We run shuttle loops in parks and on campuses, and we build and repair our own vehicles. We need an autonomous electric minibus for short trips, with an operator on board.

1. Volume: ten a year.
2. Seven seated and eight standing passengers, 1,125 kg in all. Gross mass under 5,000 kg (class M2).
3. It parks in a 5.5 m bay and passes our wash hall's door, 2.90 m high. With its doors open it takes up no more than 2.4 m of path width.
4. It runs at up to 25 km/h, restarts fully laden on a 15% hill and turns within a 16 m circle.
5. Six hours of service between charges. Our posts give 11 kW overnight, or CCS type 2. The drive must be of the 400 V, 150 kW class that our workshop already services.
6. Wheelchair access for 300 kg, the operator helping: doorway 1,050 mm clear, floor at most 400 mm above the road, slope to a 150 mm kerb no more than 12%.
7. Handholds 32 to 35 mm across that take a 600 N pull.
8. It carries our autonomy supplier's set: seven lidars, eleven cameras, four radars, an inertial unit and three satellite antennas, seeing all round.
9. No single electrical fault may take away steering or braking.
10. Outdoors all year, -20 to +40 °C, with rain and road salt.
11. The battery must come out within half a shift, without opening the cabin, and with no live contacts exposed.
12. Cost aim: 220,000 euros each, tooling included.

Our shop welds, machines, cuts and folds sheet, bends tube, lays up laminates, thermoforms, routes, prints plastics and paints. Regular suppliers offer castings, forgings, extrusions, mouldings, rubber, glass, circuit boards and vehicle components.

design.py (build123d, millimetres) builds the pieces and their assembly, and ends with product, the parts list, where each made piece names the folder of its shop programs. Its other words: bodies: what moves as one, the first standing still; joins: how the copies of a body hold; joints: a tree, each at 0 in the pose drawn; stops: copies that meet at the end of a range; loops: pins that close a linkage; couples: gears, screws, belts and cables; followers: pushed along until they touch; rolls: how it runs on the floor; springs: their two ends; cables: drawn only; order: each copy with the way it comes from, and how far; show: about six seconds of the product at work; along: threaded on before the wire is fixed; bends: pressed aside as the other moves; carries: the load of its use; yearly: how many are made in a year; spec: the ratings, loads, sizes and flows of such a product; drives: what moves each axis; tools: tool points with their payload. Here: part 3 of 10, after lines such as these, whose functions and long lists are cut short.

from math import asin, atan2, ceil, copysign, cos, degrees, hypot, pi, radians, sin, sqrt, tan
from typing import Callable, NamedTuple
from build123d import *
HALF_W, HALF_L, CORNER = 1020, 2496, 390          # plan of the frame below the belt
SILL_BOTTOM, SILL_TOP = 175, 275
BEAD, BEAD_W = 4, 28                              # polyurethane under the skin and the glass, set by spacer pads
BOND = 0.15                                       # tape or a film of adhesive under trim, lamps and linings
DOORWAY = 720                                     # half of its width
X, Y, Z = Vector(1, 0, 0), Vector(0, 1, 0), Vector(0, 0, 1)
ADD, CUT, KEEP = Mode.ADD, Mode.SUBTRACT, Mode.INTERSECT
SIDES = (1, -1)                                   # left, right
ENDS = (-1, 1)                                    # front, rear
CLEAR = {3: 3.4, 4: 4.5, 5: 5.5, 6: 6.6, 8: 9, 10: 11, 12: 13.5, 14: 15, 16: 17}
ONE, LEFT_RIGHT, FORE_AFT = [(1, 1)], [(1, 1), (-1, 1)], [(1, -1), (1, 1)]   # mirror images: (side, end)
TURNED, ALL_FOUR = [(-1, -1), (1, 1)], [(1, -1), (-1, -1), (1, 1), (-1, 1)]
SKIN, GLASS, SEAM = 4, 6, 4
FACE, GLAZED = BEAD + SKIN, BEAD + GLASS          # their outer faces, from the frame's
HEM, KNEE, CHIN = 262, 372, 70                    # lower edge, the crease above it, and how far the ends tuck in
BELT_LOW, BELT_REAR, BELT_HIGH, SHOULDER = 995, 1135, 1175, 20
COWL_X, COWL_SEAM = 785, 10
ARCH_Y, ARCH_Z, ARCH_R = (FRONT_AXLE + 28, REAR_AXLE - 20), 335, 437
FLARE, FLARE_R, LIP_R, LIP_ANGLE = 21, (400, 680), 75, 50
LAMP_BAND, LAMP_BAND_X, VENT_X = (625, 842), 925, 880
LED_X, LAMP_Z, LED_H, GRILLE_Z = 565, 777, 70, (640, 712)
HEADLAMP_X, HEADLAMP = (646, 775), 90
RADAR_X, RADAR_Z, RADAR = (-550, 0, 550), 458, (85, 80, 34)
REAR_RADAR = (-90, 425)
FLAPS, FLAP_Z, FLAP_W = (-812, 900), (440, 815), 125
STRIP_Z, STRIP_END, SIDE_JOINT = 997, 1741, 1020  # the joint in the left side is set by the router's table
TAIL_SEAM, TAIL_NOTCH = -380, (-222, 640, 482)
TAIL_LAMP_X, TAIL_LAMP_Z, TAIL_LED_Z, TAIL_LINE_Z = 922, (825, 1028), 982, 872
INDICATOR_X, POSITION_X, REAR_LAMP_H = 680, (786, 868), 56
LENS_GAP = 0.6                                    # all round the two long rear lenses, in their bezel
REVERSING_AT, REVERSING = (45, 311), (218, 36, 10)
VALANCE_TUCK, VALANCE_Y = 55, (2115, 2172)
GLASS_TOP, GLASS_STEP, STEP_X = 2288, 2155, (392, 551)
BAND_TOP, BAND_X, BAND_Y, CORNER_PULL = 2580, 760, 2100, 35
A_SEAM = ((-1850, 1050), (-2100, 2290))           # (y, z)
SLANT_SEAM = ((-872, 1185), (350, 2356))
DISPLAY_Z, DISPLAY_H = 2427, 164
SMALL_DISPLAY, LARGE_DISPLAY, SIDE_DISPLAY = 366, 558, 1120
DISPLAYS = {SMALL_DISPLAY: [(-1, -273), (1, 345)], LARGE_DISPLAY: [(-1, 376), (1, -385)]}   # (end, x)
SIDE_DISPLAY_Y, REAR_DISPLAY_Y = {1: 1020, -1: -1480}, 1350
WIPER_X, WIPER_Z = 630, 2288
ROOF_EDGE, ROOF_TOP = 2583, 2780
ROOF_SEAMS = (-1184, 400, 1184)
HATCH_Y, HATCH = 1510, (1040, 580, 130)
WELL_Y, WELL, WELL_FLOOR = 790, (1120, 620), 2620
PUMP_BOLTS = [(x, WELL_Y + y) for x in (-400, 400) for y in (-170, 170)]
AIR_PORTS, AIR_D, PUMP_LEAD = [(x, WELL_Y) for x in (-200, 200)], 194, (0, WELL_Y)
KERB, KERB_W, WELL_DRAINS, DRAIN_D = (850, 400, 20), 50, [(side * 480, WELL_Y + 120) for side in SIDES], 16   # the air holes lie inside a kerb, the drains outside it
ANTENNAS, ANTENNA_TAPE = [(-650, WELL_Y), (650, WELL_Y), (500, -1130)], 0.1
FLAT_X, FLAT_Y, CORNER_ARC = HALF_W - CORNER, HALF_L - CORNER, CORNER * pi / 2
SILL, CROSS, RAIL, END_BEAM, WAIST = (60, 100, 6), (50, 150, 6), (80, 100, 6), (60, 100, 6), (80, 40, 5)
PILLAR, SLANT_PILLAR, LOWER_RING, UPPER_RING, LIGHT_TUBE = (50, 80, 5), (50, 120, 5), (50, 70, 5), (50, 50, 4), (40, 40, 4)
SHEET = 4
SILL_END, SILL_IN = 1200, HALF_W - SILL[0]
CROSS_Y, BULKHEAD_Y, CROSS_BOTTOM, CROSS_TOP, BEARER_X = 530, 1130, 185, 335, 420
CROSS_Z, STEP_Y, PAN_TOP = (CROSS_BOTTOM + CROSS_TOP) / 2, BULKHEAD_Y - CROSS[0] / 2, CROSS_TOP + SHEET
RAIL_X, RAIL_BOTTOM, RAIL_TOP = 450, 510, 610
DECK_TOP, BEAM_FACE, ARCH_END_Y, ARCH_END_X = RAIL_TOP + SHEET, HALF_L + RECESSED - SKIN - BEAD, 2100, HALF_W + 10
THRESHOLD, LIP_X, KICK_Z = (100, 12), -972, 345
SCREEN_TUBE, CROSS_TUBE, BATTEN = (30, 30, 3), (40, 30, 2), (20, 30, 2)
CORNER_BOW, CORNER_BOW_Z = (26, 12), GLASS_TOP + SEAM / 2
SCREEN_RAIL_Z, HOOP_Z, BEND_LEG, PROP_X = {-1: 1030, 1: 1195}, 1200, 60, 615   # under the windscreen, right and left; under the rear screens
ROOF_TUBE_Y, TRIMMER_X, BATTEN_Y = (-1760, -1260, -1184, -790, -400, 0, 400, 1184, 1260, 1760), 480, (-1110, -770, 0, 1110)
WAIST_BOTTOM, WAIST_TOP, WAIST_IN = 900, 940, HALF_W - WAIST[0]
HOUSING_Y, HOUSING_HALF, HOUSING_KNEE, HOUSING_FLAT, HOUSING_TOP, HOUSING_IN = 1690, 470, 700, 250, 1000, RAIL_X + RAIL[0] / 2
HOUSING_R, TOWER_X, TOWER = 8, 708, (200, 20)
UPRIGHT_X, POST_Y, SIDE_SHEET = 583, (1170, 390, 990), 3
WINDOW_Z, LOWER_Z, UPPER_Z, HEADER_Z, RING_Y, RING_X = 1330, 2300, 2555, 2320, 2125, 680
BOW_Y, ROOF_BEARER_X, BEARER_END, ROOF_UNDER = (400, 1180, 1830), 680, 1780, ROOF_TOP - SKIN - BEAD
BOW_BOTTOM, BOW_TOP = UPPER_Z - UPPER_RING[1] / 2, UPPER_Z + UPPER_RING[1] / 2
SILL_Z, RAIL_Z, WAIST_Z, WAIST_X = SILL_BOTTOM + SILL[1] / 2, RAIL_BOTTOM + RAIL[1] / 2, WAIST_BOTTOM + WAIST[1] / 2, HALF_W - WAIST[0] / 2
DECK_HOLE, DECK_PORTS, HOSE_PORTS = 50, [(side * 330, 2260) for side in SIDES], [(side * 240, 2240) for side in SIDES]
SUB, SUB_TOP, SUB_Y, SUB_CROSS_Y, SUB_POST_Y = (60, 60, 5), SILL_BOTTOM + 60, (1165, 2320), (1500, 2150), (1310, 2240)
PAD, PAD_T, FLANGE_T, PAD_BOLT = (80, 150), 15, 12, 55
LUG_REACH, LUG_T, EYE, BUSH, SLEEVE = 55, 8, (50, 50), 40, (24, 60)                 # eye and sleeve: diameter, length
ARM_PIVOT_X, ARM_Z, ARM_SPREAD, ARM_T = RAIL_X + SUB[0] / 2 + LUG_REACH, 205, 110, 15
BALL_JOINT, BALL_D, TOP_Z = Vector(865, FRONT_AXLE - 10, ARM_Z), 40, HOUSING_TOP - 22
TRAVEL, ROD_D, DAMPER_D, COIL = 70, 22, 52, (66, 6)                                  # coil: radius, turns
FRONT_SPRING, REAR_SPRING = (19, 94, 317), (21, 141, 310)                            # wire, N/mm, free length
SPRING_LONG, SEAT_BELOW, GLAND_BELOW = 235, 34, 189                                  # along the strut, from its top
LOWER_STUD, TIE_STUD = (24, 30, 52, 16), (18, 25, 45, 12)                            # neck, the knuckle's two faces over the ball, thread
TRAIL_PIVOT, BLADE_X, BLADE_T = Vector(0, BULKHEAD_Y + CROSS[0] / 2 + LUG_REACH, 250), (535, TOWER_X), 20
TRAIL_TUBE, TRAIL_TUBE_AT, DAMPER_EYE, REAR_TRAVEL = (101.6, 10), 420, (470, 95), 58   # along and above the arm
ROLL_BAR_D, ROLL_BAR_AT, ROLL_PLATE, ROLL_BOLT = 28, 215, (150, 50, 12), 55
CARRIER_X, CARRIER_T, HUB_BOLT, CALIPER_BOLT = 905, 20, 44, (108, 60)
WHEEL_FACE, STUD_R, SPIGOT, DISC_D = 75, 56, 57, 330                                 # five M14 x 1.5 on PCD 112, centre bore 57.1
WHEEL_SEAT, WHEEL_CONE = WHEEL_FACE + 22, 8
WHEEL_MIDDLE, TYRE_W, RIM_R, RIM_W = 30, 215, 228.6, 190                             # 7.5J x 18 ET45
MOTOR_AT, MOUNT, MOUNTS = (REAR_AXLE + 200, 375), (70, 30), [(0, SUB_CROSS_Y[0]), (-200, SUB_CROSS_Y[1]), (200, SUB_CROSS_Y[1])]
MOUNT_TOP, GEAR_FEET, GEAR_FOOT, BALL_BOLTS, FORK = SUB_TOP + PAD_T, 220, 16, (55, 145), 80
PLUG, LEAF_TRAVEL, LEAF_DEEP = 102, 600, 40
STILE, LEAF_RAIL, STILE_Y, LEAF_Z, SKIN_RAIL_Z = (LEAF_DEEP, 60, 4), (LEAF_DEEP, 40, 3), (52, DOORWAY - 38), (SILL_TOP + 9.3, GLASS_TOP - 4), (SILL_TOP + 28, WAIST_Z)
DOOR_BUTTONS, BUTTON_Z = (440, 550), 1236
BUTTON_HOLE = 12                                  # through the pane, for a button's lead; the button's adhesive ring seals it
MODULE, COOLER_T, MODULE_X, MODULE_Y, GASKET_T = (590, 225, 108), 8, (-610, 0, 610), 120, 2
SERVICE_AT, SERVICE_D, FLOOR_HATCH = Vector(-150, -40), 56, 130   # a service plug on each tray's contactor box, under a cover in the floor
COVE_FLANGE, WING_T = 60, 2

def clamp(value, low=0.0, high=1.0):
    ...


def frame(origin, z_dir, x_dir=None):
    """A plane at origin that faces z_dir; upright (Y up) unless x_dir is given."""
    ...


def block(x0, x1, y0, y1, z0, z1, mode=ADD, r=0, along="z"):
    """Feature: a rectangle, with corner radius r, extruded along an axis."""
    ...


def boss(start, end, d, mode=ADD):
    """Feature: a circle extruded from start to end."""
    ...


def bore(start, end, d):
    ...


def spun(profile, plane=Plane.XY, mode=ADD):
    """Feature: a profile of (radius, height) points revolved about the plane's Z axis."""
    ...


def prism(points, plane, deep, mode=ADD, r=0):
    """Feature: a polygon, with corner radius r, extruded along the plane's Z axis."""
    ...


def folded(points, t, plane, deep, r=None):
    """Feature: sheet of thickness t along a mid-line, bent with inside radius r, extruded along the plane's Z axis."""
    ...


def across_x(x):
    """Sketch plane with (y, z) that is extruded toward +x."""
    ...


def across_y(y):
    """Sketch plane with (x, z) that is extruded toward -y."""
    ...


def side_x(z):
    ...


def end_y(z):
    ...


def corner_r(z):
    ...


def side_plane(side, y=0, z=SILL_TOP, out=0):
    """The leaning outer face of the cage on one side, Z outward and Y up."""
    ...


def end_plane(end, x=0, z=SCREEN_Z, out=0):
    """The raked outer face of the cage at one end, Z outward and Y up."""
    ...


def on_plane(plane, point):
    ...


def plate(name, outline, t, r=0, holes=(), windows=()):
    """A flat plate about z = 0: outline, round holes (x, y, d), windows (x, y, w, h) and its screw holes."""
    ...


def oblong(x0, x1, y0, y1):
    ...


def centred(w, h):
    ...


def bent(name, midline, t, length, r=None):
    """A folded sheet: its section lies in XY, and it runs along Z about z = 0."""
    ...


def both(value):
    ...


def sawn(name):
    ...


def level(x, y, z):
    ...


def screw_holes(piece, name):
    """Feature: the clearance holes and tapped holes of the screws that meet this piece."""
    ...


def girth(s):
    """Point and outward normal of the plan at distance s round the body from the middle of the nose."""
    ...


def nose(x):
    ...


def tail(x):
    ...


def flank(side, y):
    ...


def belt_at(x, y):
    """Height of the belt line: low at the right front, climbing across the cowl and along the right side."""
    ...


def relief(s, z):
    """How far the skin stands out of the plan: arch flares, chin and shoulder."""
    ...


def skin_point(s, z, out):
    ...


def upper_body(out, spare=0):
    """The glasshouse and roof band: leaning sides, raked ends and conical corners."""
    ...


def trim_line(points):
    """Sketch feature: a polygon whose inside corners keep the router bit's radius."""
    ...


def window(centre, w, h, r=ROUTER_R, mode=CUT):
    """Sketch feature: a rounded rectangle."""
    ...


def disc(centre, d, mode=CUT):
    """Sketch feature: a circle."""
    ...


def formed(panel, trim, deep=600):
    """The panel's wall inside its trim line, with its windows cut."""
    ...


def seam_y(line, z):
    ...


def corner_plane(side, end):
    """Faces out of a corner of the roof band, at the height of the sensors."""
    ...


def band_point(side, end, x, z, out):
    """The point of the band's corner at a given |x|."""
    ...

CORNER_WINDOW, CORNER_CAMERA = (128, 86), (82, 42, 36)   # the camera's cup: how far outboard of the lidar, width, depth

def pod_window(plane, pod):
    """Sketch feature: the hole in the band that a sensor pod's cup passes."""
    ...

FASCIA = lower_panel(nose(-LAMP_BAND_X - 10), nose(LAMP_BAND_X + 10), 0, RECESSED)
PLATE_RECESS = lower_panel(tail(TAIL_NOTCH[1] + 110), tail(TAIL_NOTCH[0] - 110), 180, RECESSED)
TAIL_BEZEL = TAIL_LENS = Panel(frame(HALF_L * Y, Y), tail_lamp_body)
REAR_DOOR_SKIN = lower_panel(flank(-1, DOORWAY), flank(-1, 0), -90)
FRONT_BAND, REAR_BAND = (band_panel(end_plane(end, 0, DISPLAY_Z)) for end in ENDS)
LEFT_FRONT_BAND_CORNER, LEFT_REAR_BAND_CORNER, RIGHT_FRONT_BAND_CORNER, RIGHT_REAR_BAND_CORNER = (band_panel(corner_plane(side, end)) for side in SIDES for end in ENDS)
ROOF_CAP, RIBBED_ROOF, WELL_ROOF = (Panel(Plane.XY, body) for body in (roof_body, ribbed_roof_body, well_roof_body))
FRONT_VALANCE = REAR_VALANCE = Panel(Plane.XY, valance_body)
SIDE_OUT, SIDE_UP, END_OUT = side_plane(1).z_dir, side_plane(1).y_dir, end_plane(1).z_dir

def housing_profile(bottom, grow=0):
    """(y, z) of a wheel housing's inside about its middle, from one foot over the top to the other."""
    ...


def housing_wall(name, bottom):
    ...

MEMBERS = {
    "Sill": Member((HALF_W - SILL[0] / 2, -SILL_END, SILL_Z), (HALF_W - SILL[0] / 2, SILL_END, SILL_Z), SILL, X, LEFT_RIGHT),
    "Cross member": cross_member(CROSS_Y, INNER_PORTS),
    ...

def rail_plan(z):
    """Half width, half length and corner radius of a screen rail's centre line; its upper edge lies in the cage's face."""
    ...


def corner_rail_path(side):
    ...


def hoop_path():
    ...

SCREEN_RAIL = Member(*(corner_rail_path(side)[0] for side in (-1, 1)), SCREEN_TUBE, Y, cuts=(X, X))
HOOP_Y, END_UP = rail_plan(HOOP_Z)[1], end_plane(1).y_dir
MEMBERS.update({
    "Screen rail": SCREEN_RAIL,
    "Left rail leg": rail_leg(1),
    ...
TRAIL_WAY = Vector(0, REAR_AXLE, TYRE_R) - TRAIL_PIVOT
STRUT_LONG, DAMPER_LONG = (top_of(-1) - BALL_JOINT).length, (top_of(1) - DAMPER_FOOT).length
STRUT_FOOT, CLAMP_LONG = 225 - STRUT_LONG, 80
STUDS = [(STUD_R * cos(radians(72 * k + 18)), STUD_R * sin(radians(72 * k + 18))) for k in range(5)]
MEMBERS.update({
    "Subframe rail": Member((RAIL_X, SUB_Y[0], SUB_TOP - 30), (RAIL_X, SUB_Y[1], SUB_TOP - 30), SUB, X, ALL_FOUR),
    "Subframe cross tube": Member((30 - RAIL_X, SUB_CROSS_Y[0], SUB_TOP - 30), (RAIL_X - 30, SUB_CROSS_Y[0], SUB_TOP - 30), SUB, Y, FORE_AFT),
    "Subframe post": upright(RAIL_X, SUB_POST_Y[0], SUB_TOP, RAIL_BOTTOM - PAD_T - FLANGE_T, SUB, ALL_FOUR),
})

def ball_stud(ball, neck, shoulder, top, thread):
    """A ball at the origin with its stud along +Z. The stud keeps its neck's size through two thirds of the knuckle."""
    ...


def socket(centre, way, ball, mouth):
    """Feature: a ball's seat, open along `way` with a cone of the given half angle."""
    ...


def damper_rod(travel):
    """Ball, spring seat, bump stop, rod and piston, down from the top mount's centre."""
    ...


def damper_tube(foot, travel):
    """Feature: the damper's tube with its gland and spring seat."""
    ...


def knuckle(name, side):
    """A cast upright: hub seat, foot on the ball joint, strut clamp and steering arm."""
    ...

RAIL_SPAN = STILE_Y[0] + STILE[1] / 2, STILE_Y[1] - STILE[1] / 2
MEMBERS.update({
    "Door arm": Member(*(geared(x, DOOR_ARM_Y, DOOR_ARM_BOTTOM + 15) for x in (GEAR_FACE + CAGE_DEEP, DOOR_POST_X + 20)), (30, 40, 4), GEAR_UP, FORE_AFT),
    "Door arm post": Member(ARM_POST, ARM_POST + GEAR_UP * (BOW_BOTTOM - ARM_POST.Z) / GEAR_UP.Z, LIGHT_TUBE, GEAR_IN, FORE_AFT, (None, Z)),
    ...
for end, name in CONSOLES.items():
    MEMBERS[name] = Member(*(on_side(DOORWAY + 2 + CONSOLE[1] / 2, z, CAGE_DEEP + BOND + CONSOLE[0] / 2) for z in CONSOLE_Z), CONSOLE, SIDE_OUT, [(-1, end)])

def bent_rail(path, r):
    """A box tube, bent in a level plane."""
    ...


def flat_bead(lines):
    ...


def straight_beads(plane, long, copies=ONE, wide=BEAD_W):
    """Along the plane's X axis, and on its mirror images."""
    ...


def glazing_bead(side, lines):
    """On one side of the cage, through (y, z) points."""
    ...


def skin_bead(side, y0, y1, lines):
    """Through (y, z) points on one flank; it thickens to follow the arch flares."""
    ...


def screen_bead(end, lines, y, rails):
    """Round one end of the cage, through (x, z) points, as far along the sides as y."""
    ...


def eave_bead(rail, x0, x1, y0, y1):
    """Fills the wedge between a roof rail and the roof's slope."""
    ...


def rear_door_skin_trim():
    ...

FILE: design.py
def make_rear_door_skin():
    return formed(REAR_DOOR_SKIN, rear_door_skin_trim())


# ---- Dark panels and rear lamp
def fascia_trim():
    p, s = FASCIA, nose(LAMP_BAND_X + 6)
    at = lambda x, z: (x - p.plane.origin.X, z)
    with BuildSketch() as trim:
        trim_line(p.seam(-s + 12, LAMP_BAND[1] + 25, HEM + 4)[::-1] + p.seam(s - 12, LAMP_BAND[1] + 25, HEM + 4))
        window(at(0, LAMP_Z), 2 * LED_X, LED_H)
        window(at(0, sum(GRILLE_Z) / 2), 2 * LED_X, GRILLE_Z[1] - GRILLE_Z[0] - 12)
        for x in RADAR_X:
            window(at(x, RADAR_Z), RADAR[0] + 2, RADAR[1] + 2, 9)
        for side in SIDES:
            for x in HEADLAMP_X:
                window(at(side * x, LAMP_Z), HEADLAMP + 2, HEADLAMP + 2, 25)
            for z in range(LAMP_Z - 33, LAMP_Z + 34, 22):
                for x in (sum(HEADLAMP_X) / 2, HEADLAMP_X[1] + 65, HEADLAMP_X[1] + 87):
                    disc(at(side * x, z), 12)
            for z in range(GRILLE_Z[0] + 14, GRILLE_Z[1], 22):
                for x in range(FLAT_X + 15, VENT_X - 10, 32):
                    disc(at(side * x, z), 12)
    return trim.sketch


def make_fascia():
    return formed(FASCIA, fascia_trim())


def plate_recess_trim():
    p = PLATE_RECESS
    with BuildSketch() as trim:
        trim_line(p.seam(tail(TAIL_NOTCH[1] + 95), 605, HEM + 4)[::-2] + p.seam(tail(TAIL_NOTCH[0] - 95), 605, HEM + 4)[::2])
        window(p.seen(tail(REAR_RADAR[0]), REAR_RADAR[1]), RADAR[0] + 2, RADAR[1] + 2, 9)
        disc(p.seen(tail(REVERSING_AT[0]), REVERSING_AT[1]), 20)
    return trim.sketch


def make_plate_recess():
    return formed(PLATE_RECESS, plate_recess_trim())


def tail_lens_trim(grow=0):
    with BuildSketch() as trim:
        window((0, TAIL_LED_Z - 4), 2 * (TAIL_LAMP_X - 55 + grow), LED_H + 2 * grow, 8 + grow, ADD)
    return trim.sketch


def tail_line_trim(grow=0):
    with BuildSketch() as trim:
        window((0, TAIL_LINE_Z), 2 * (INDICATOR_X - 130 + grow), 26 + 2 * grow, 8 + grow, ADD)
    return trim.sketch


def tail_bezel_trim():
    with BuildSketch() as trim:
        window((0, sum(TAIL_LAMP_Z) / 2), 2 * TAIL_LAMP_X, TAIL_LAMP_Z[1] - TAIL_LAMP_Z[0], 14, ADD)
        add([tail_lens_trim(LENS_GAP), tail_line_trim(LENS_GAP)], mode=CUT)
        for side in SIDES:
            window((side * (INDICATOR_X - 100 + POSITION_X[1]) / 2, TAIL_LINE_Z), POSITION_X[1] - INDICATOR_X + 100.3, REAR_LAMP_H + 0.3, 8)
            for z in range(TAIL_LAMP_Z[0] + 26, TAIL_LAMP_Z[1] - 20, 25):
                disc((side * (TAIL_LAMP_X - 25), z), 12)
    return trim.sketch


def make_tail_bezel():
    return formed(TAIL_BEZEL, tail_bezel_trim())


def make_tail_lens():
    return formed(TAIL_LENS, tail_lens_trim())


def make_tail_line():
    with BuildPart() as lens:
        extrude(tail_line_trim(), SKIN)
    return lens.part


def valance(y):
    with BuildSketch() as trim:
        with Locations((0, y)):
            Rectangle(2 * HALF_W + 200, 500, align=(Align.CENTER, Align.MIN))
    with BuildPart() as tray:
        add(formed(FRONT_VALANCE, trim.sketch))
        split(bisect_by=Plane.XY.offset(SILL_BOTTOM - FACE - HEM + SEAM / 2))
    return tray.part


def make_front_valance():
    return valance(VALANCE_Y[0])


def make_rear_valance():
    return valance(VALANCE_Y[1])


def make_sill_cover():
    x, z, long = HALF_W + BEAD + SKIN / 2, SILL_BOTTOM - BEAD - SKIN / 2, -ARCH_Y[0] - ARCH_R
    with BuildPart() as cover:
        folded([(x, HEM - SEAM), (x, z), (x - 60, z)], SKIN, across_y(long), 2 * long, 6)
    return cover.part


# ---- Roof band
def band_bottom(x):
    return GLASS_TOP + (GLASS_STEP - GLASS_TOP) * clamp((x - STEP_X[0]) / (STEP_X[1] - STEP_X[0]))


def end_band_trim(p, end):
    at = lambda x, z: on_plane(p.plane, (x, end * end_y(z), z))
    xs = (-BAND_X, *STEP_X, BAND_X) if end < 0 else (-BAND_X, BAND_X)
    with BuildSketch() as trim:
        trim_line([at(x, (band_bottom(x) if end < 0 else GLASS_TOP) + SEAM) for x in xs] + [at(BAND_X, BAND_TOP), at(-BAND_X, BAND_TOP)])
        for width, spots in DISPLAYS.items():
            window(at(dict(spots)[end], DISPLAY_Z), width + 2, DISPLAY_H + 2)
        for pod in ("front dome", "front column") if end < 0 else ("rear dome", "rear column"):
            pod_window(p.plane, pod)
        if end < 0:
            disc(at(WIPER_X, WIPER_Z), 22)
    return trim.sketch


def front_band_trim():
    return end_band_trim(FRONT_BAND, -1)


def rear_band_trim():
    return end_band_trim(REAR_BAND, 1)


def make_front_band():
    return formed(FRONT_BAND, front_band_trim(), 200)


def make_rear_band():
    return formed(REAR_BAND, rear_band_trim(), 200)


def band_corner_trim(side, end):
    plane, low = corner_plane(side, end), (GLASS_STEP if (side, end) == (1, -1) else GLASS_TOP) + SEAM
    corners = [band_point(side, end, BAND_X + 1.5, z, BEAD) for z in (low, BAND_TOP)] + [(side * (side_x(z) + BEAD), end * (BAND_Y + 1), z) for z in (BAND_TOP, low)]
    with BuildSketch() as trim:
        trim_line([on_plane(plane, corner) for corner in corners])
        if end < 0:
            out, wide, _ = CORNER_CAMERA
            window((0, 0), CORNER_WINDOW[0] + 2, CORNER_WINDOW[1] + 2, 13)
            window((side * (out - wide / 2), 0), 2 * wide + 2, wide + 2, 8)
    return trim.sketch


def make_left_front_band_corner():
    return formed(LEFT_FRONT_BAND_CORNER, band_corner_trim(1, -1), 300)


def make_left_rear_band_corner():
    return formed(LEFT_REAR_BAND_CORNER, band_corner_trim(1, 1), 300)


def make_right_front_band_corner():
    return formed(RIGHT_FRONT_BAND_CORNER, band_corner_trim(-1, -1), 300)


def make_right_rear_band_corner():
    return formed(RIGHT_REAR_BAND_CORNER, band_corner_trim(-1, 1), 300)


def side_sheet(side, corners, displays=(), pods=(), leads=()):
    """A flat pane or band panel on one side, through (y, z) corners."""
    plane = side_plane(side, out=BEAD)
    at = lambda y, z: on_plane(plane, (side * side_x(z), y, z))
    with BuildPart() as sheet:
        with BuildSketch():
            with BuildLine():
                Polyline(*(at(*corner) for corner in corners), close=True)
            make_face()
            for y, width in displays:
                window(at(y, DISPLAY_Z), width + 2, DISPLAY_H + 2)
            for pod in pods:
                pod_window(plane, pod)
            for y, z in leads:
                with Locations(at(y, z)):
                    Circle(BUTTON_HOLE / 2, mode=CUT)
        extrude(amount=GLASS, dir=Z)
    return sheet.part


def band_strip(y0, y1):
    return [(y0, GLASS_TOP + SEAM), (y1, GLASS_TOP + SEAM), (y1, BAND_TOP), (y0, BAND_TOP)]


def make_right_front_band():
    return side_sheet(-1, band_strip(-BAND_Y, -DOORWAY - SEAM / 2), [(SIDE_DISPLAY_Y[-1], SIDE_DISPLAY)])


def make_door_band():
    return side_sheet(-1, band_strip(-DOORWAY + SEAM / 2, DOORWAY - SEAM / 2), pods=["door dome"])


def make_right_rear_band():
    return side_sheet(-1, band_strip(DOORWAY + SEAM / 2, BAND_Y), [(REAR_DISPLAY_Y, LARGE_DISPLAY)])


def make_left_front_band():
    low = GLASS_STEP + SEAM
    return side_sheet(1, [(-BAND_Y, low), *((seam_y(SLANT_SEAM, z) - SEAM, z) for z in (low, GLASS_TOP + SEAM)), (seam_y(SLANT_SEAM, GLASS_TOP + SEAM) - SEAM, BAND_TOP), (-BAND_Y, BAND_TOP)], pods=["side camera"])


def make_left_rear_band():
    return side_sheet(1, band_strip(seam_y(SLANT_SEAM, GLASS_TOP + SEAM), STRIP_END - SEAM / 2), [(SIDE_DISPLAY_Y[1], SIDE_DISPLAY)])


def make_left_end_band():
    return side_sheet(1, band_strip(STRIP_END + SEAM / 2, BAND_Y), pods=["side dome"])


# ---- Glass, bought to size
def sill_of(y):
    return y, belt_at(-HALF_W, y) + SEAM


def make_right_front_pane():
    low = belt_at(-HALF_W, A_SEAM[0][0])
    return side_sheet(-1, [sill_of(seam_y(A_SEAM, low) + SEAM), sill_of(-DOORWAY - SEAM / 2), (-DOORWAY - SEAM / 2, GLASS_TOP), (seam_y(A_SEAM, GLASS_TOP) + SEAM, GLASS_TOP)])


def make_right_rear_pane():
    return side_sheet(-1, [sill_of(DOORWAY + SEAM / 2), sill_of(STRIP_END - SEAM / 2), (STRIP_END - SEAM / 2, GLASS_TOP), (DOORWAY + SEAM / 2, GLASS_TOP)])


def door_pane(end):
    inner, outer = end * SEAM, end * (DOORWAY - SEAM)
    return side_sheet(-1, [sill_of(inner), sill_of(outer), (outer, GLASS_TOP - 2), (inner, GLASS_TOP - 2)], leads=[(end * y, BUTTON_Z) for y in DOOR_BUTTONS])


def make_front_door_pane():
    return door_pane(-1)


def make_rear_door_pane():
    return door_pane(1)


def make_left_front_pane():
    levels = (BELT_HIGH + SEAM, GLASS_STEP)
    return side_sheet(1, [(seam_y(SLANT_SEAM, z) - SEAM, z) for z in levels] + [(seam_y(A_SEAM, z) + SEAM, z) for z in levels[::-1]])


def make_left_rear_pane():
    levels = (BELT_HIGH + SEAM, GLASS_TOP)
    return side_sheet(1, [(STRIP_END - SEAM / 2, z) for z in levels] + [(seam_y(SLANT_SEAM, z) + SEAM, z) for z in levels[::-1]])


def screen(end, front_view, side_view):
    """A wraparound screen, cut from the glasshouse by its (x, z) and (y, z) outlines."""
    with BuildPart() as glass:
        add(upper_body(GLAZED))
        add(upper_body(BEAD, 1), mode=CUT)
        prism(side_view, across_x(-HALF_W - 50), 2 * HALF_W + 100, KEEP)
        prism(front_view, across_y(HALF_L + 50), 2 * HALF_L + 100, KEEP)
    return glass.part


def make_windscreen():
    wide, far = HALF_W + 20, -HALF_L - 20
    front_view = [(x, belt_at(x, far) + SEAM) for x in (-wide, -COWL_X, COWL_X, wide)] + [(x, band_bottom(x)) for x in (wide, *STEP_X[::-1], -wide)]
    low = belt_at(-HALF_W, A_SEAM[0][0])
    return screen(-1, front_view, [(far, BELT_LOW), (-FLAT_Y, BELT_LOW + SEAM - 1), sill_of(seam_y(A_SEAM, low)), (seam_y(A_SEAM, GLASS_TOP + 9), GLASS_TOP + 9), (far, GLASS_TOP + 9)])


def rear_screen(side):
    xs = [SEAM / 2, HALF_W + 20] if side > 0 else [-HALF_W - 20, -FLAT_X, -SEAM / 2]
    front_view = [(x, belt_at(x, HALF_L) + SEAM + 1) for x in xs] + [(xs[-1], GLASS_TOP), (xs[0], GLASS_TOP)]
    y, far = STRIP_END + SEAM / 2, HALF_L + 20
    return screen(1, front_view, [(y, BELT_LOW), (far, BELT_LOW), (far, BAND_TOP), (y, BAND_TOP)])


def make_left_rear_screen():
    return rear_screen(1)


def make_right_rear_screen():
    return rear_screen(-1)


# ---- Roof
def roof_trim(y0, y1):
    with BuildSketch() as trim:
        with Locations((0, (y0 + y1) / 2)):
            Rectangle(2 * HALF_W, y1 - y0 - SEAM)
    return trim.sketch


def roof_part(panel, trim, holes=()):
    with BuildPart() as roof:
        add(formed(panel, trim, ROOF_TOP + 50))
        split(bisect_by=Plane.XY.offset(ROOF_EDGE))
        if holes:
            add([Solid.make_cylinder(d / 2, ROOF_TOP - WELL_FLOOR + 30, level(x, y, WELL_FLOOR - 10)) for x, y, d in holes], mode=CUT)
    return roof.part


def roof_cap_trim():
    with BuildSketch() as trim:
        add(roof_trim(ROOF_SEAMS[2], HALF_L))
        window((0, HATCH_Y), HATCH[0] - 130, HATCH[1] - 130, HATCH[2] - 60)
    return trim.sketch


def make_roof_cap():
    return roof_part(ROOF_CAP, roof_cap_trim())


def make_ribbed_roof():
    return roof_part(RIBBED_ROOF, roof_trim(*ROOF_SEAMS[:2]), [(*ANTENNAS[2], 14)])


def make_well_roof():
    holes = [(*spot, 14) for spot in (*ANTENNAS[:2], PUMP_LEAD)] + [(*spot, CLEAR[8]) for spot in PUMP_BOLTS] + [(*spot, DRAIN_D) for spot in WELL_DRAINS]
    rose = [(0, 0)] + [(28 * ring * cos(k * pi / 3 / ring), 28 * ring * sin(k * pi / 3 / ring)) for ring in (1, 2, 3) for k in range(6 * ring)]
    return roof_part(WELL_ROOF, roof_trim(*ROOF_SEAMS[1:]), holes + [(x + u, y + v, 22) for x, y in AIR_PORTS for u, v in rose])


def make_well_kerb():
    """Stands round the air holes, so that the rain in the well can't reach them."""
    w, l, t = KERB
    return plate("Well kerb", centred(w, l), t, 20, windows=[(0, 0, w - 2 * KERB_W, l - 2 * KERB_W)])


def make_kerb_gasket():
    w, l, _ = KERB
    return plate("Kerb gasket", centred(w, l), GASKET_T, 20, windows=[(0, 0, w - 2 * KERB_W, l - 2 * KERB_W)])


# ---- Adhesive beads; where two panels meet, their two beads are drawn as one
def seam_line(line, z0, z1):
    return [(seam_y(line, z), z) for z in (z0, z1)]


def left_glazing_run():
    low, top, ring = BELT_HIGH + 15, CORNER_BOW_Z, RING_Y - 1
    uprights = [((y, top), (y, UPPER_Z)) for y in (40 - RING_Y, -BOW_Y[1], BOW_Y[0], RING_Y - 40)] + [((STRIP_END, low), (STRIP_END, UPPER_Z))]
    rails = [((seam_y(A_SEAM, WINDOW_Z), WINDOW_Z), (STRIP_END, WINDOW_Z)), *(((-ring, z), (ring, z)) for z in (top, UPPER_Z))]
    return glazing_bead(1, [seam_line(A_SEAM, low, top - 10), seam_line(SLANT_SEAM, low, top), *uprights, *rails])


def right_glazing_run():
    top, ring, door = CORNER_BOW_Z, RING_Y - 1, DOORWAY + 25
    uprights = [((y, top), (y, UPPER_Z)) for y in both(RING_Y - 40)] + [((y, sill_of(y)[1] + 10), (y, UPPER_Z)) for y in (*both(door), STRIP_END)]
    rails = [((seam_y(A_SEAM, WINDOW_Z), WINDOW_Z), (-door, WINDOW_Z)), ((door, WINDOW_Z), (STRIP_END, WINDOW_Z)), ((-ring, UPPER_Z), (ring, UPPER_Z)),
             ((-door, HEADER_Z), (door, HEADER_Z), 16), *(((end * door, top), (end * ring, top)) for end in ENDS)]
    return glazing_bead(-1, [seam_line(A_SEAM, SCREEN_RAIL_Z[-1], top - 10), *uprights, *rails])


def leaf_glazing_run():
    """On the rear leaf."""
    top = LEAF_Z[1] - LEAF_RAIL[1] / 2
    return glazing_bead(-1, [((y, BELT_REAR - 30), (y, top + BEAD_W / 2)) for y in STILE_Y] + [((STILE_Y[0], z), (STILE_Y[1], z)) for z in (WINDOW_Z, top)])


def windscreen_top_run():
    """Along the front cant rail and round both corners; it follows the band's step under the wiper."""
    top, low, x, wide = CORNER_BOW_Z, GLASS_STEP + SEAM / 2, RING_X - 18, HALF_W + 20
    lines = [((-wide, top), (WIPER_X - 30, top)), ((STEP_X[0], top), (STEP_X[1] + 6, low - 5)), ((STEP_X[1] - 4, low), (x + BEAD_W / 2, low)), ((x, low), (x, top)), ((x - BEAD_W / 2, top), (wide, top))]
    return screen_bead(-1, lines, -RING_Y - 4, {"Front cant rail": make_front_cant_rail(), "Corner bow": make_corner_bow(), "Step plate": make_step_plate(), "Cant tie": make_cant_tie()})

def rear_top_run():
    line = [(x, CORNER_BOW_Z) for x in both(HALF_W + 20)]
    return screen_bead(1, [line], RING_Y + 4, {"Rear cant rail": make_rear_cant_rail(), "Corner bow": make_corner_bow(), "Cant tie": make_cant_tie()})


def windscreen_run():
    (x0, z0), (x1, z1) = ((end.X, end.Z) for end in (SCREEN_RAIL.start, SCREEN_RAIL.end))
    lines = [((-HALF_W - 20, z0), (x0 + 5, z0), 20), ((x0, z0), (x1, z1), 20), ((x1 - 5, z1), (HALF_W + 20, z1), 20)]
    rails = {"Left corner rail": make_left_corner_rail(), "Right corner rail": make_right_corner_rail(), **{name: sawn(name) for name in ("Screen rail", "Left rail leg", "Right rail leg")}}
    return screen_bead(-1, lines, seam_y(A_SEAM, z1) - 45, rails)


def rear_screen_run():
    return screen_bead(1, [(*((x, HOOP_Z) for x in both(HALF_W + 20)), 20)], STRIP_END + PILLAR[1] / 2 + 2, {"Screen hoop": make_screen_hoop()})


def left_skin_run():
    low, front, strip = SILL_TOP + 20, -960, -830
    uprights = [((y, low - BEAD_W / 2), (y, top)) for y, top in ((front, WAIST_Z), (0, BELT_HIGH - 60), (SIDE_JOINT, BELT_HIGH - 60))]
    rails = [((front, low), (SIDE_JOINT, low)), ((10 - FLAT_Y, WAIST_Z), (FLAT_Y - 10, WAIST_Z), 24), *(((strip, z), (STRIP_END - 10, z)) for z in (STRIP_Z, BELT_HIGH - 60))]
    return skin_bead(1, -FLAT_Y, FLAT_Y, uprights + rails)


def wing_bead(end):
    """On the right waist rail and round the service flap."""
    y, low = end * 1000, FLAP_Z[0] - 32
    rails = [((end * (DOORWAY + 20), z), (y, z)) for z in (low, FLAP_Z[1] + 45)] + [((end * (DOORWAY + PILLAR[1] + 5), WAIST_Z), (end * (FLAT_Y - 10), WAIST_Z), 24)]
    return skin_bead(-1, end * DOORWAY, end * FLAT_Y, [((y, low - BEAD_W / 2), (y, WAIST_Z)), *rails])


def fascia_run():
    top = LAMP_BAND[1] + 15 - RAIL_Z
    return frame((0, -BEAM_FACE, RAIL_Z), -Y) * flat_bead([((10 - FLAT_X, 0), (FLAT_X - 10, 0)), *(((x, 0), (x, top), 18) for x in both(UPRIGHT_X))])


def make_glazing_bead():
    """The runs under the band and the fixed glass."""
    post = Plane(end_plane(1, 0, (HOOP_Z + LOWER_Z) / 2 - 10).origin, END_UP, END_OUT)
    with BuildPart() as bead:
        add([left_glazing_run(), right_glazing_run(), windscreen_run(), windscreen_top_run(), rear_screen_run(), rear_top_run()])
        add(straight_beads(end_plane(1, 0, UPPER_Z), 2 * RING_X - 10, FORE_AFT))
        add(straight_beads(post, MEMBERS["Screen post"].length - 30, wide=SCREEN_TUBE[0] - 10))
    return bead.part


def make_skin_bead():
    """The runs under the panels below the belt line."""
    with BuildPart() as bead:
        add([left_skin_run(), wing_bead(-1), wing_bead(1), fascia_run()])
        add(straight_beads(frame((0, HALF_L, WAIST_Z), Y), 2 * FLAT_X - 20, FORE_AFT))
        add(straight_beads(frame((sum(TAIL_NOTCH[:2]) / 2 - 30, BEAM_FACE, RAIL_Z), Y), TAIL_NOTCH[1] - TAIL_NOTCH[0]))
        add(straight_beads(frame((HALF_W, 0, SILL_Z), X), 2 * SILL_END - 20, LEFT_RIGHT))
        add(straight_beads(Plane((RAIL_X, (SUB_Y[1] + VALANCE_Y[1]) / 2, SILL_BOTTOM), Y, -Z), SUB_Y[1] - VALANCE_Y[1] - 18, ALL_FOUR, SUB[0] - 16))
    return bead.part


def make_leaf_bead():
    """The runs under a door leaf's pane and skin."""
    with BuildPart() as bead:
        add(leaf_glazing_run())
        for z in SKIN_RAIL_Z:
            add(straight_beads(frame((-HALF_W, sum(RAIL_SPAN) / 2, z), -X), RAIL_SPAN[1] - RAIL_SPAN[0] - 10))
    return bead.part


def make_roof_bead():
    """The runs on the roof's bearers and cross tubes, and along its eaves."""
    lengthwise = [((x, 10 - BEARER_END), (x, BEARER_END - 10)) for x in both(ROOF_BEARER_X)] + [((x, end * ROOF_TUBE_Y[-2]), (x, end * ROOF_TUBE_Y[-1])) for x in both(TRIMMER_X) for end in ENDS]
    eaves = [eave_bead("Left roof rail", side_x(BOW_TOP) - 16, side_x(BOW_TOP) - 4, *both(RING_Y - 25)), eave_bead("Rear roof rail", *both(RING_X - 5), end_y(BOW_TOP) - 24, end_y(BOW_TOP) - 4)]
    with BuildPart() as bead:
        add(level(0, 0, ROOF_UNDER) * flat_bead(lengthwise + [((-ROOF_BEARER_X, y), (ROOF_BEARER_X, y)) for y in ROOF_TUBE_Y]))
        add([place * eave for eave in eaves for place in (HERE, HALF_TURN)])
    return bead.part


# ---- Frame sheets
def service_holes(d, end=None):
    return [(spot.X, spot.Y, d) for spot in SERVICE_PLUGS if end is None or spot.Y * end > 0]


def make_floor_pan():
    """With a lip in the doorway."""
    half = [(5 - SILL_IN, DOORWAY - 4), (LIP_X, DOORWAY - 4)]
    outline = oblong(5 - SILL_IN, SILL_IN - 5, *both(STEP_Y + 16)) + half + [(x, -y) for x, y in half[::-1]]
    return plate("Floor pan", outline, SHEET, holes=service_holes(FLOOR_HATCH + 4), windows=[(side * RAIL_X, end * BULKHEAD_Y, RAIL[0] + 10, CROSS[0] + 4) for side in SIDES for end in ENDS])


def make_threshold_bar():
    """Bridges the ramp's slot from one cross member to the other, flush with the floor."""
    return plate("Threshold bar", centred(THRESHOLD[0], 2 * DOORWAY - 10), THRESHOLD[1])


def make_threshold_seal():
    """A wedge from the floor down to the ramp, which the kick rails close against."""
    x, tip = 5 - SILL_IN, LEAF_DEEP - side_x(PAN_TOP) + BOND
    with BuildPart() as seal:
        prism([(x, PAN_TOP), (x, PAN_TOP + THRESHOLD[1]), (tip, PAN_TOP + 1), (tip, CROSS_TOP), (LIP_X, CROSS_TOP), (LIP_X, PAN_TOP)], across_y(DOORWAY - 4), 2 * DOORWAY - 8)
    return seal.part


def deck_corner(end):
    """The arcs of a deck's left corner, from the arch end round to the end beam, a bead's thickness inside the skin."""
    flare = flank(1, end * (abs(ARCH_Y[end > 0]) + sqrt(FLARE_R[1] ** 2 - (DECK_TOP - ARCH_Z) ** 2)))
    at = lambda s, out=0: tuple(girth(s)[0] + girth(s)[1] * (out + min(relief(s, DECK_TOP), ARCH_END_X - HALF_W)))[:2]
    runs = [(flank(1, end * FLAT_Y), flare, 0)]
    runs += [(flare, tail(FLAT_X), 0)] if end > 0 else [(flare, nose(LAMP_BAND_X + 15), 0), (nose(LAMP_BAND_X + 15), FLAT_X, BEAM_FACE - HALF_L)]
    return [[(x, end * y) for x, y in (at(s, out) for s in (a, (a + b) / 2, b))] for a, b, out in runs]


def raised_deck(name, end, ports):
    """The raised floor at one end, with its step folded down. Beyond the wheel arches it reaches out to the skin."""
    near, far, arcs = HOUSING_Y - HOUSING_HALF - SHEET, HOUSING_Y + HOUSING_HALF + SHEET, deck_corner(end)
    with BuildPart() as deck:
        folded([(STEP_Y - SHEET / 2, PAN_TOP), (STEP_Y - SHEET / 2, DECK_TOP - SHEET / 2), (far, DECK_TOP - SHEET / 2)], SHEET, across_x(-WAIST_IN), 2 * WAIST_IN, 6)
        with BuildSketch(Plane.XY.offset(RAIL_TOP)) as nose_end:
            with BuildLine():
                Polyline((0, ARCH_END_Y), (arcs[0][0][0], ARCH_END_Y), arcs[0][0])
                for arc, onward in zip(arcs, [*(arc[0] for arc in arcs[1:]), (0, arcs[-1][2][1])]):
                    ThreePointArc(*arc)
                    if (Vector(onward) - Vector(arc[2])).length > 1:
                        Line(arc[2], onward)
                Line((0, arcs[-1][2][1]), (0, ARCH_END_Y))
            make_face()
            mirror(about=Plane.YZ)
        extrude(nose_end.sketch, SHEET, dir=Z)
        for side in SIDES:
            block(side * HOUSING_IN, side * WAIST_IN, near, far, RAIL_TOP, DECK_TOP, CUT)
        for x, y in ports:
            bore((x, y, RAIL_TOP), (x, y, DECK_TOP), DECK_HOLE)
        if end < 0:  # the radiator's air leaves downward
            block(-205, 205, 2210, 2305, RAIL_TOP, DECK_TOP, CUT, 15)
        screw_holes(deck, name)
    return deck.part


def make_front_deck():
    return raised_deck("Front deck", -1, DECK_PORTS + HOSE_PORTS)


def make_rear_deck():
    return raised_deck("Rear deck", 1, DECK_PORTS)


def make_wheel_housing():
    with BuildPart() as housing:
        folded(housing_profile(CROSS_TOP, SHEET / 2), SHEET, across_x(HOUSING_IN), WAIST_IN - HOUSING_IN, HOUSING_R)
        screw_holes(housing, "Wheel housing")
    return housing.part


def make_housing_wall():
    return housing_wall("Housing wall", RAIL_BOTTOM + 12)


def make_housing_cheek():
    return housing_wall("Housing cheek", WAIST_BOTTOM + 10)


def make_inner_wing():
    """Closes the cabin between the deck, the wheel housing and the waist rail; its arch clears the tyre."""
    far, top = HOUSING_Y + HOUSING_HALF + SHEET, WAIST_BOTTOM + WING_T
    with BuildPart() as wing:
        with BuildSketch():
            with BuildLine():
                Polyline((STEP_Y - SHEET, RAIL_TOP), (HOUSING_Y, RAIL_TOP), (HOUSING_Y, DECK_TOP), (far, DECK_TOP), (far, HOUSING_KNEE + 5), (ARCH_END_Y + WING_T, HOUSING_KNEE + 90),
                         (ARCH_END_Y + WING_T, top), (STEP_Y - SHEET, top), close=True)
            make_face()
            disc((HOUSING_Y, 400), 840)
        extrude(amount=WING_T / 2, both=True)
    return wing.part


def make_arch_end():
    """Closes the wheel arch toward the cabin's corner."""
    edge = [(min(skin_point(flank(1, -ARCH_END_Y), z, 0).X, ARCH_END_X), z) for z in (DECK_TOP, 690, 790, WAIST_BOTTOM)]
    return plate("Arch end", [(WAIST_IN + WING_T, WAIST_BOTTOM), (WAIST_IN + WING_T, DECK_TOP), *edge], WING_T)


def make_step_plate():
    """Backs the step in the windscreen's upper edge; about the front cant rail's underside."""
    t, low = SIDE_SHEET, GLASS_STEP - 20 - LOWER_Z + LOWER_RING[1] / 2
    with BuildPart() as step:
        folded([(-t / 2, -36), (-t / 2, -t / 2), (low, -t / 2)], t, Plane((STEP_X[0] - 10, 0, 0), Y, X), RING_X - STEP_X[0] + 5)
        prism([(STEP_X[0] - 10, -12), (STEP_X[1] - 10, low), (STEP_X[0] - 10, low)], Plane.XY.offset(-10), 20, CUT)
    return step.part


def make_corner_bow():
    """Welded to a cant tie: the seat for the glass and the band round a corner."""
    (wide, t), tie = CORNER_BOW, MEMBERS["Cant tie"]
    z, out = CORNER_BOW_Z + t / 2, tie.plane.x_dir * copysign(1, tie.plane.x_dir.X)
    with BuildPart() as corner:
        with BuildSketch():
            with Locations((side_x(z) - corner_r(z), end_y(z) - corner_r(z))):
                Circle(corner_r(z))
                Circle(corner_r(z) - wide, mode=CUT)
                with Locations((2, 2)):
                    Rectangle(CORNER, CORNER, align=Align.MIN, mode=KEEP)
        extrude(amount=t / 2, both=True)
        split(bisect_by=Plane(tie.plane.origin + out * tie.section[0] / 2, z_dir=out))
    return corner.part


def make_left_corner_rail():
    return bent_rail(corner_rail_path(1), rail_plan(SCREEN_RAIL_Z[1])[2])


def make_right_corner_rail():
    return bent_rail(corner_rail_path(-1), rail_plan(SCREEN_RAIL_Z[-1])[2])


def make_screen_hoop():
    return bent_rail(hoop_path(), rail_plan(HOOP_Z)[2])


def make_tower_plate():
    """Carries the spring's load across to the housing's wall and cheek."""
    return plate("Tower plate", oblong(HOUSING_IN - TOWER_X, WAIST_IN - TOWER_X, *both(TOWER[0] / 2)), TOWER[1], 20)


def make_left_side_sheet():
    return plate("Left side sheet", oblong(-SILL_END, SILL_END, SILL_TOP + 2, WAIST_BOTTOM - 2), SIDE_SHEET)


def flap_sheet(name, end, y):
    return plate(name, oblong(*sorted((end * (DOORWAY + 4), end * SILL_END)), 390, WAIST_BOTTOM - 2), SIDE_SHEET, windows=[(y, sum(FLAP_Z) / 2, FLAP_W - 45, 200)])


def make_front_flap_sheet():
    return flap_sheet("Front flap sheet", -1, FLAPS[0])


def make_rear_flap_sheet():
    return flap_sheet("Rear flap sheet", 1, FLAPS[1])


def make_belt_angle():
    x, z = HALF_W - SIDE_SHEET / 2, WAIST_TOP + SIDE_SHEET / 2
    return bent("Belt angle", [(HALF_W - 19, z), (x, z), (x, BELT_HIGH - 40)], SIDE_SHEET, 2 * (STRIP_END - 450))


# ---- Subframes and suspension
def make_subframe_pad():
    return plate("Subframe pad", centred(PAD[0] - 18, PAD[1]), PAD_T, 8)


def make_subframe_flange():
    return plate("Subframe flange", centred(*PAD), FLANGE_T, 8)


def make_mount_pad():
    return plate("Mount pad", centred(MOUNT[0], SUB[0]), PAD_T, 8)


def make_pivot_lug():
    with BuildPart() as lug:
        with BuildSketch():
            with BuildLine():
                Polyline((0, 21), (-LUG_REACH, 28), (-LUG_REACH, -28), (0, -21), close=True)
            make_face()
            Circle(21)
            Circle(CLEAR[14] / 2, mode=CUT)
        extrude(amount=LUG_T / 2, both=True)
    return lug.part


def make_trailing_lug():
    """Its root spans the bulkhead member's whole height, so that the load goes into that tube's top and bottom."""
    low, high = (z - TRAIL_PIVOT.Z for z in (CROSS_BOTTOM + 1.5 * CROSS[2], CROSS_TOP - 1.5 * CROSS[2]))
    with BuildPart() as lug:
        with BuildSketch():
            with BuildLine():
                Polyline((18, 16), (-LUG_REACH + 8, high), (-LUG_REACH, high), (-LUG_REACH, low), (-LUG_REACH + 8, low), (14, -20), close=True)
            make_face()
            Circle(25)
            Circle(CLEAR[14] / 2, mode=CUT)
        extrude(amount=LUG_T / 2, both=True)
    return lug.part


def make_arm_eye():
    r, half = BUSH / 2, EYE[1] / 2
    with BuildPart() as eye:
        spun([(r + 1, -half), (EYE[0] / 2, -half), (EYE[0] / 2, half), (r + 1, half), (r, half - 1), (r, 1 - half)])
    return eye.part


def make_pivot_bush():
    with BuildPart() as bush:
        Cylinder(BUSH / 2 + 0.04, EYE[1])
        Hole(SLEEVE[0] / 2 + 0.05)
    return bush.part


def make_bush_sleeve():
    r, half = SLEEVE[0] / 2, SLEEVE[1] / 2
    with BuildPart() as sleeve:
        spun([(7.1, -half), (r + 5, -half), (r + 5, 4.8 - half), (r, 4.8 - half), (r, half - 4.8), (r + 5, half - 4.8), (r + 5, half), (7.1, half)])
    return sleeve.part


def make_damper_bearing():
    return make_pivot_bush()


def make_damper_sleeve():
    return make_bush_sleeve()


def make_anti_roll_bar():
    """With a forged plate at each end; it twists when one trailing arm rises against the other."""
    x, (long, high, t) = BLADE_X[0] - BLADE_T / 2, ROLL_PLATE
    with BuildPart() as bar:
        half = [(ROLL_BAR_D / 2, x - t - 50), (high / 2 - 3, x - t)]
        spun([(0, t - x), *((r, -z) for r, z in half[::-1]), *half, (0, x - t)])
        for side in SIDES:
            block(*both(long / 2), *both(high / 2), side * (x - t), side * x, r=high / 2 - 5)
        screw_holes(bar, "Anti-roll bar")
    return bar.part


def make_lower_arm():
    reach, root = BALL_JOINT.X - ARM_PIVOT_X - 36, EYE[0] / 2
    half = [(root, ARM_SPREAD - 24), (root, ARM_SPREAD + 24), (root + 25, ARM_SPREAD + 24), (reach - 135, 34), (reach, 28)]
    return plate("Lower arm", [(root + 55, 0)] + half + [(x, -y) for x, y in half[::-1]], ARM_T, 5)


def make_ball_joint():
    with BuildPart() as joint:
        boss((0, 0, -28), (0, 0, 10), BALL_D + 20)
        block(-BALL_BOLTS[1] - 20, 0, -22, 22, -ARM_T / 2 - 16, -ARM_T / 2, r=8)
        socket((0, 0, 0), Z, BALL_D, 58)
        screw_holes(joint, "Ball joint")
    return joint.part


def make_ball_joint_stud():
    return ball_stud(BALL_D, *LOWER_STUD)


def make_left_knuckle():
    return knuckle("Left knuckle", 1)


def make_right_knuckle():
    return knuckle("Right knuckle", -1)


def make_strut():
    with BuildPart() as strut:
        damper_tube(STRUT_FOOT, TRAVEL)
    return strut.part


def make_strut_rod():
    return damper_rod(TRAVEL)


def make_damper():
    with BuildPart() as damper:
        damper_tube(64 - DAMPER_LONG, REAR_TRAVEL)
        block(*both(FORK / 2), -22, 22, -DAMPER_LONG - 22, 70 - DAMPER_LONG, r=8, along="x")
        block(*both(SLEEVE[1] / 2), -30, 30, -DAMPER_LONG - 30, 46 - DAMPER_LONG, CUT)
        bore((-FORK, 0, -DAMPER_LONG), (FORK, 0, -DAMPER_LONG), 14.2)
    return damper.part


def make_damper_rod():
    return damper_rod(REAR_TRAVEL)


def make_top_mount():
    top = HOUSING_TOP - TOP_Z
    with BuildPart() as mount:
        spun([(0, -9), (26, -9), (32, top - 14), (65, top - 14), (65, top), (0, top)])
        socket((0, 0, 0), -Z, 36, 58)
        screw_holes(mount, "Top mount")
    return mount.part


def coil_spring(wire):
    """As fitted, under the empty bus; with ground ends."""
    radius, turns = COIL
    pitch = (SPRING_LONG - 4) / turns
    with BuildPart() as spring:
        with BuildLine():
            coil = Helix(pitch, pitch * turns, radius, (0, 0, 2))
        with BuildSketch(Plane(coil @ 0, z_dir=coil % 0)):
            Circle(wire / 2)
        sweep(is_frenet=True)
        block(-90, 90, -90, 90, 0, SPRING_LONG, KEEP)
    return spring.part


def make_front_spring():
    return coil_spring(FRONT_SPRING[0])


def make_rear_spring():
    return coil_spring(REAR_SPRING[0])


def make_trailing_blade():
    with BuildPart() as blade:
        with BuildSketch() as flat:
            with BuildLine():
                Polyline((0, -45), (TRAIL_TUBE_AT, -72), (TRAIL_TUBE_AT + 68, 0), (DAMPER_EYE[0] + 34, DAMPER_EYE[1] - 8), (DAMPER_EYE[0] - 16, DAMPER_EYE[1] + 31), (DAMPER_EYE[0] - 140, 62), (0, 45), close=True)
            make_face()
            for centre, d in (((0, 0), 90), ((TRAIL_TUBE_AT, 0), 144), (DAMPER_EYE, EYE[0] + 26)):
                disc(centre, d, ADD)
            for centre, d in (((0, 0), EYE[0] + 0.3), ((TRAIL_TUBE_AT, 0), TRAIL_TUBE[0] + 0.3), (DAMPER_EYE, EYE[0] + 0.3)):
                disc(centre, d)
        extrude(amount=BLADE_T / 2, both=True)
        screw_holes(blade, "Trailing blade")
    return blade.part


def make_trailing_tube():
    with BuildPart() as tube:
        with BuildSketch():
            Circle(TRAIL_TUBE[0] / 2)
            Circle(TRAIL_TUBE[0] / 2 - TRAIL_TUBE[1], mode=CUT)
        extrude(amount=CARRIER_X - BLADE_X[0] + BLADE_T)
    return tube.part


def make_hub_carrier():
    tube = TRAIL_TUBE_AT - TRAIL_WAY.length
    half = [(tube - 72, 42), (tube - 40, 72), (CALIPER_BOLT[0] + 22, CALIPER_BOLT[1] + 28)]
    return plate("Hub carrier", half + [(x, -y) for x, y in half[::-1]], CARRIER_T, 14, [(0, 0, 70.3), (tube, 0, TRAIL_TUBE[0] + 0.3)])


# ---- Hubs, brakes and wheels, along the axle from the carrier's face
def make_hub_bearing():
    with BuildPart() as bearing:
        block(-HUB_BOLT - 13, HUB_BOLT + 13, -HUB_BOLT - 13, HUB_BOLT + 13, 0, 14, r=13)
        spun([(25.05, -12), (35, -12), (35, 0), (42, 0), (42, 50), (25.05, 50)])
        bore((0, 0, 0), (0, 0, 14), 50.1)
        screw_holes(bearing, "Hub bearing")
    return bearing.part


def make_hub():
    face = WHEEL_FACE - 8
    with BuildPart() as hub:
        spun([(13.02, -20), (31, -20), (31, -12.1), (25, -12.1), (25, 50.1), (70, 50.1), (70, face), (SPIGOT / 2, face), (SPIGOT / 2, WHEEL_FACE + 12), (22, WHEEL_FACE + 12), (22, 55), (13.02, 55)])
        screw_holes(hub, "Hub")
    return hub.part


def make_brake_disc():
    with BuildPart() as brake:
        spun([(SPIGOT / 2 + 0.1, WHEEL_FACE), (81, WHEEL_FACE), (81, 45), (DISC_D / 2, 45), (DISC_D / 2, 19), (73, 19), (73, WHEEL_FACE - 8), (SPIGOT / 2 + 0.1, WHEEL_FACE - 8)])
        screw_holes(brake, "Brake disc")
    return brake.part


def make_caliper():
    x, y = CALIPER_BOLT
    with BuildPart() as caliper:
        block(x - 14, x + 50, -y - 15, y + 15, 0, 17, r=14)
        block(x + 4, DISC_D / 2 + 22, -48, 48, 0, 66, r=16)
        block(x + 26, DISC_D / 2 + 22, -36, 36, -44, 0, r=16)
        boss((0, 0, 18.5), (0, 0, 45.5), DISC_D + 6, CUT)
        screw_holes(caliper, "Caliper")
    return caliper.part


def wheel_blade(k, points):
    """Points of (radius, degrees) on the wheel's face, turned to the k-th spoke."""
    return [(r * cos(radians(a + 72 * k)), r * sin(radians(a + 72 * k))) for r, a in points]


def make_wheel():
    """Black, with five hooked blades."""
    inner, outer = WHEEL_MIDDLE - RIM_W / 2, WHEEL_MIDDLE + RIM_W / 2
    with BuildPart() as wheel:
        spun([(SPIGOT / 2 + 0.05, WHEEL_FACE), (85, WHEEL_FACE), (110, outer - 22), (214, outer - 14), (214, outer + 3), (0, outer + 3), (0, outer - 8), (SPIGOT / 2 + 0.05, outer - 8)])
        for k in range(5):
            prism(wheel_blade(k, [(92, 8), (150, 26), (208, 20), (208, 32), (208, 44), (160, 50), (104, 44)]), Plane.XY.offset(WHEEL_FACE), 80, CUT, 5)
            prism(wheel_blade(k, [(168, 62), (207, 57), (207, 72), (186, 76)]), Plane.XY.offset(WHEEL_FACE), 80, CUT, 4)
            spun([(0, 0), (CLEAR[14] / 2, 0), (CLEAR[14] / 2 + WHEEL_CONE * tan(pi / 6), WHEEL_CONE), (15, WHEEL_CONE), (15, 40), (0, 40)], level(*STUDS[k], WHEEL_SEAT), CUT)
        spun([(219, inner - 10), (RIM_R + 16, inner - 10), (RIM_R + 16, inner), (RIM_R, inner), (RIM_R, inner + 25), (218, inner + 40), (218, outer - 40), (RIM_R, outer - 25), (RIM_R, outer),
              (RIM_R + 16, outer), (RIM_R + 16, outer + 3), (212, outer + 3), (212, inner + 36), (219, inner + 22)])
        screw_holes(wheel, "Wheel")
    return wheel.part


def make_wheel_face():
    """The bright trim ring and blades that are bonded to the wheel."""
    z = WHEEL_MIDDLE + RIM_W / 2 + 3 + BOND / 2
    with BuildPart() as trim:
        with BuildSketch(Plane.XY.offset(z)):
            Circle(RIM_R + 14)
            Circle(RIM_R - 4, mode=CUT)
            for k in range(5):
                trim_line_points = wheel_blade(k, [(76, 46), (104, 45), (160, 51), (230, 44), (230, 54), (165, 60), (196, 80), (230, 78), (230, 87), (196, 90), (140, 62), (80, 64)])
                add(Face(Wire.make_polygon(trim_line_points[::-1])))
        extrude(amount=3, dir=Z)
    return trim.part
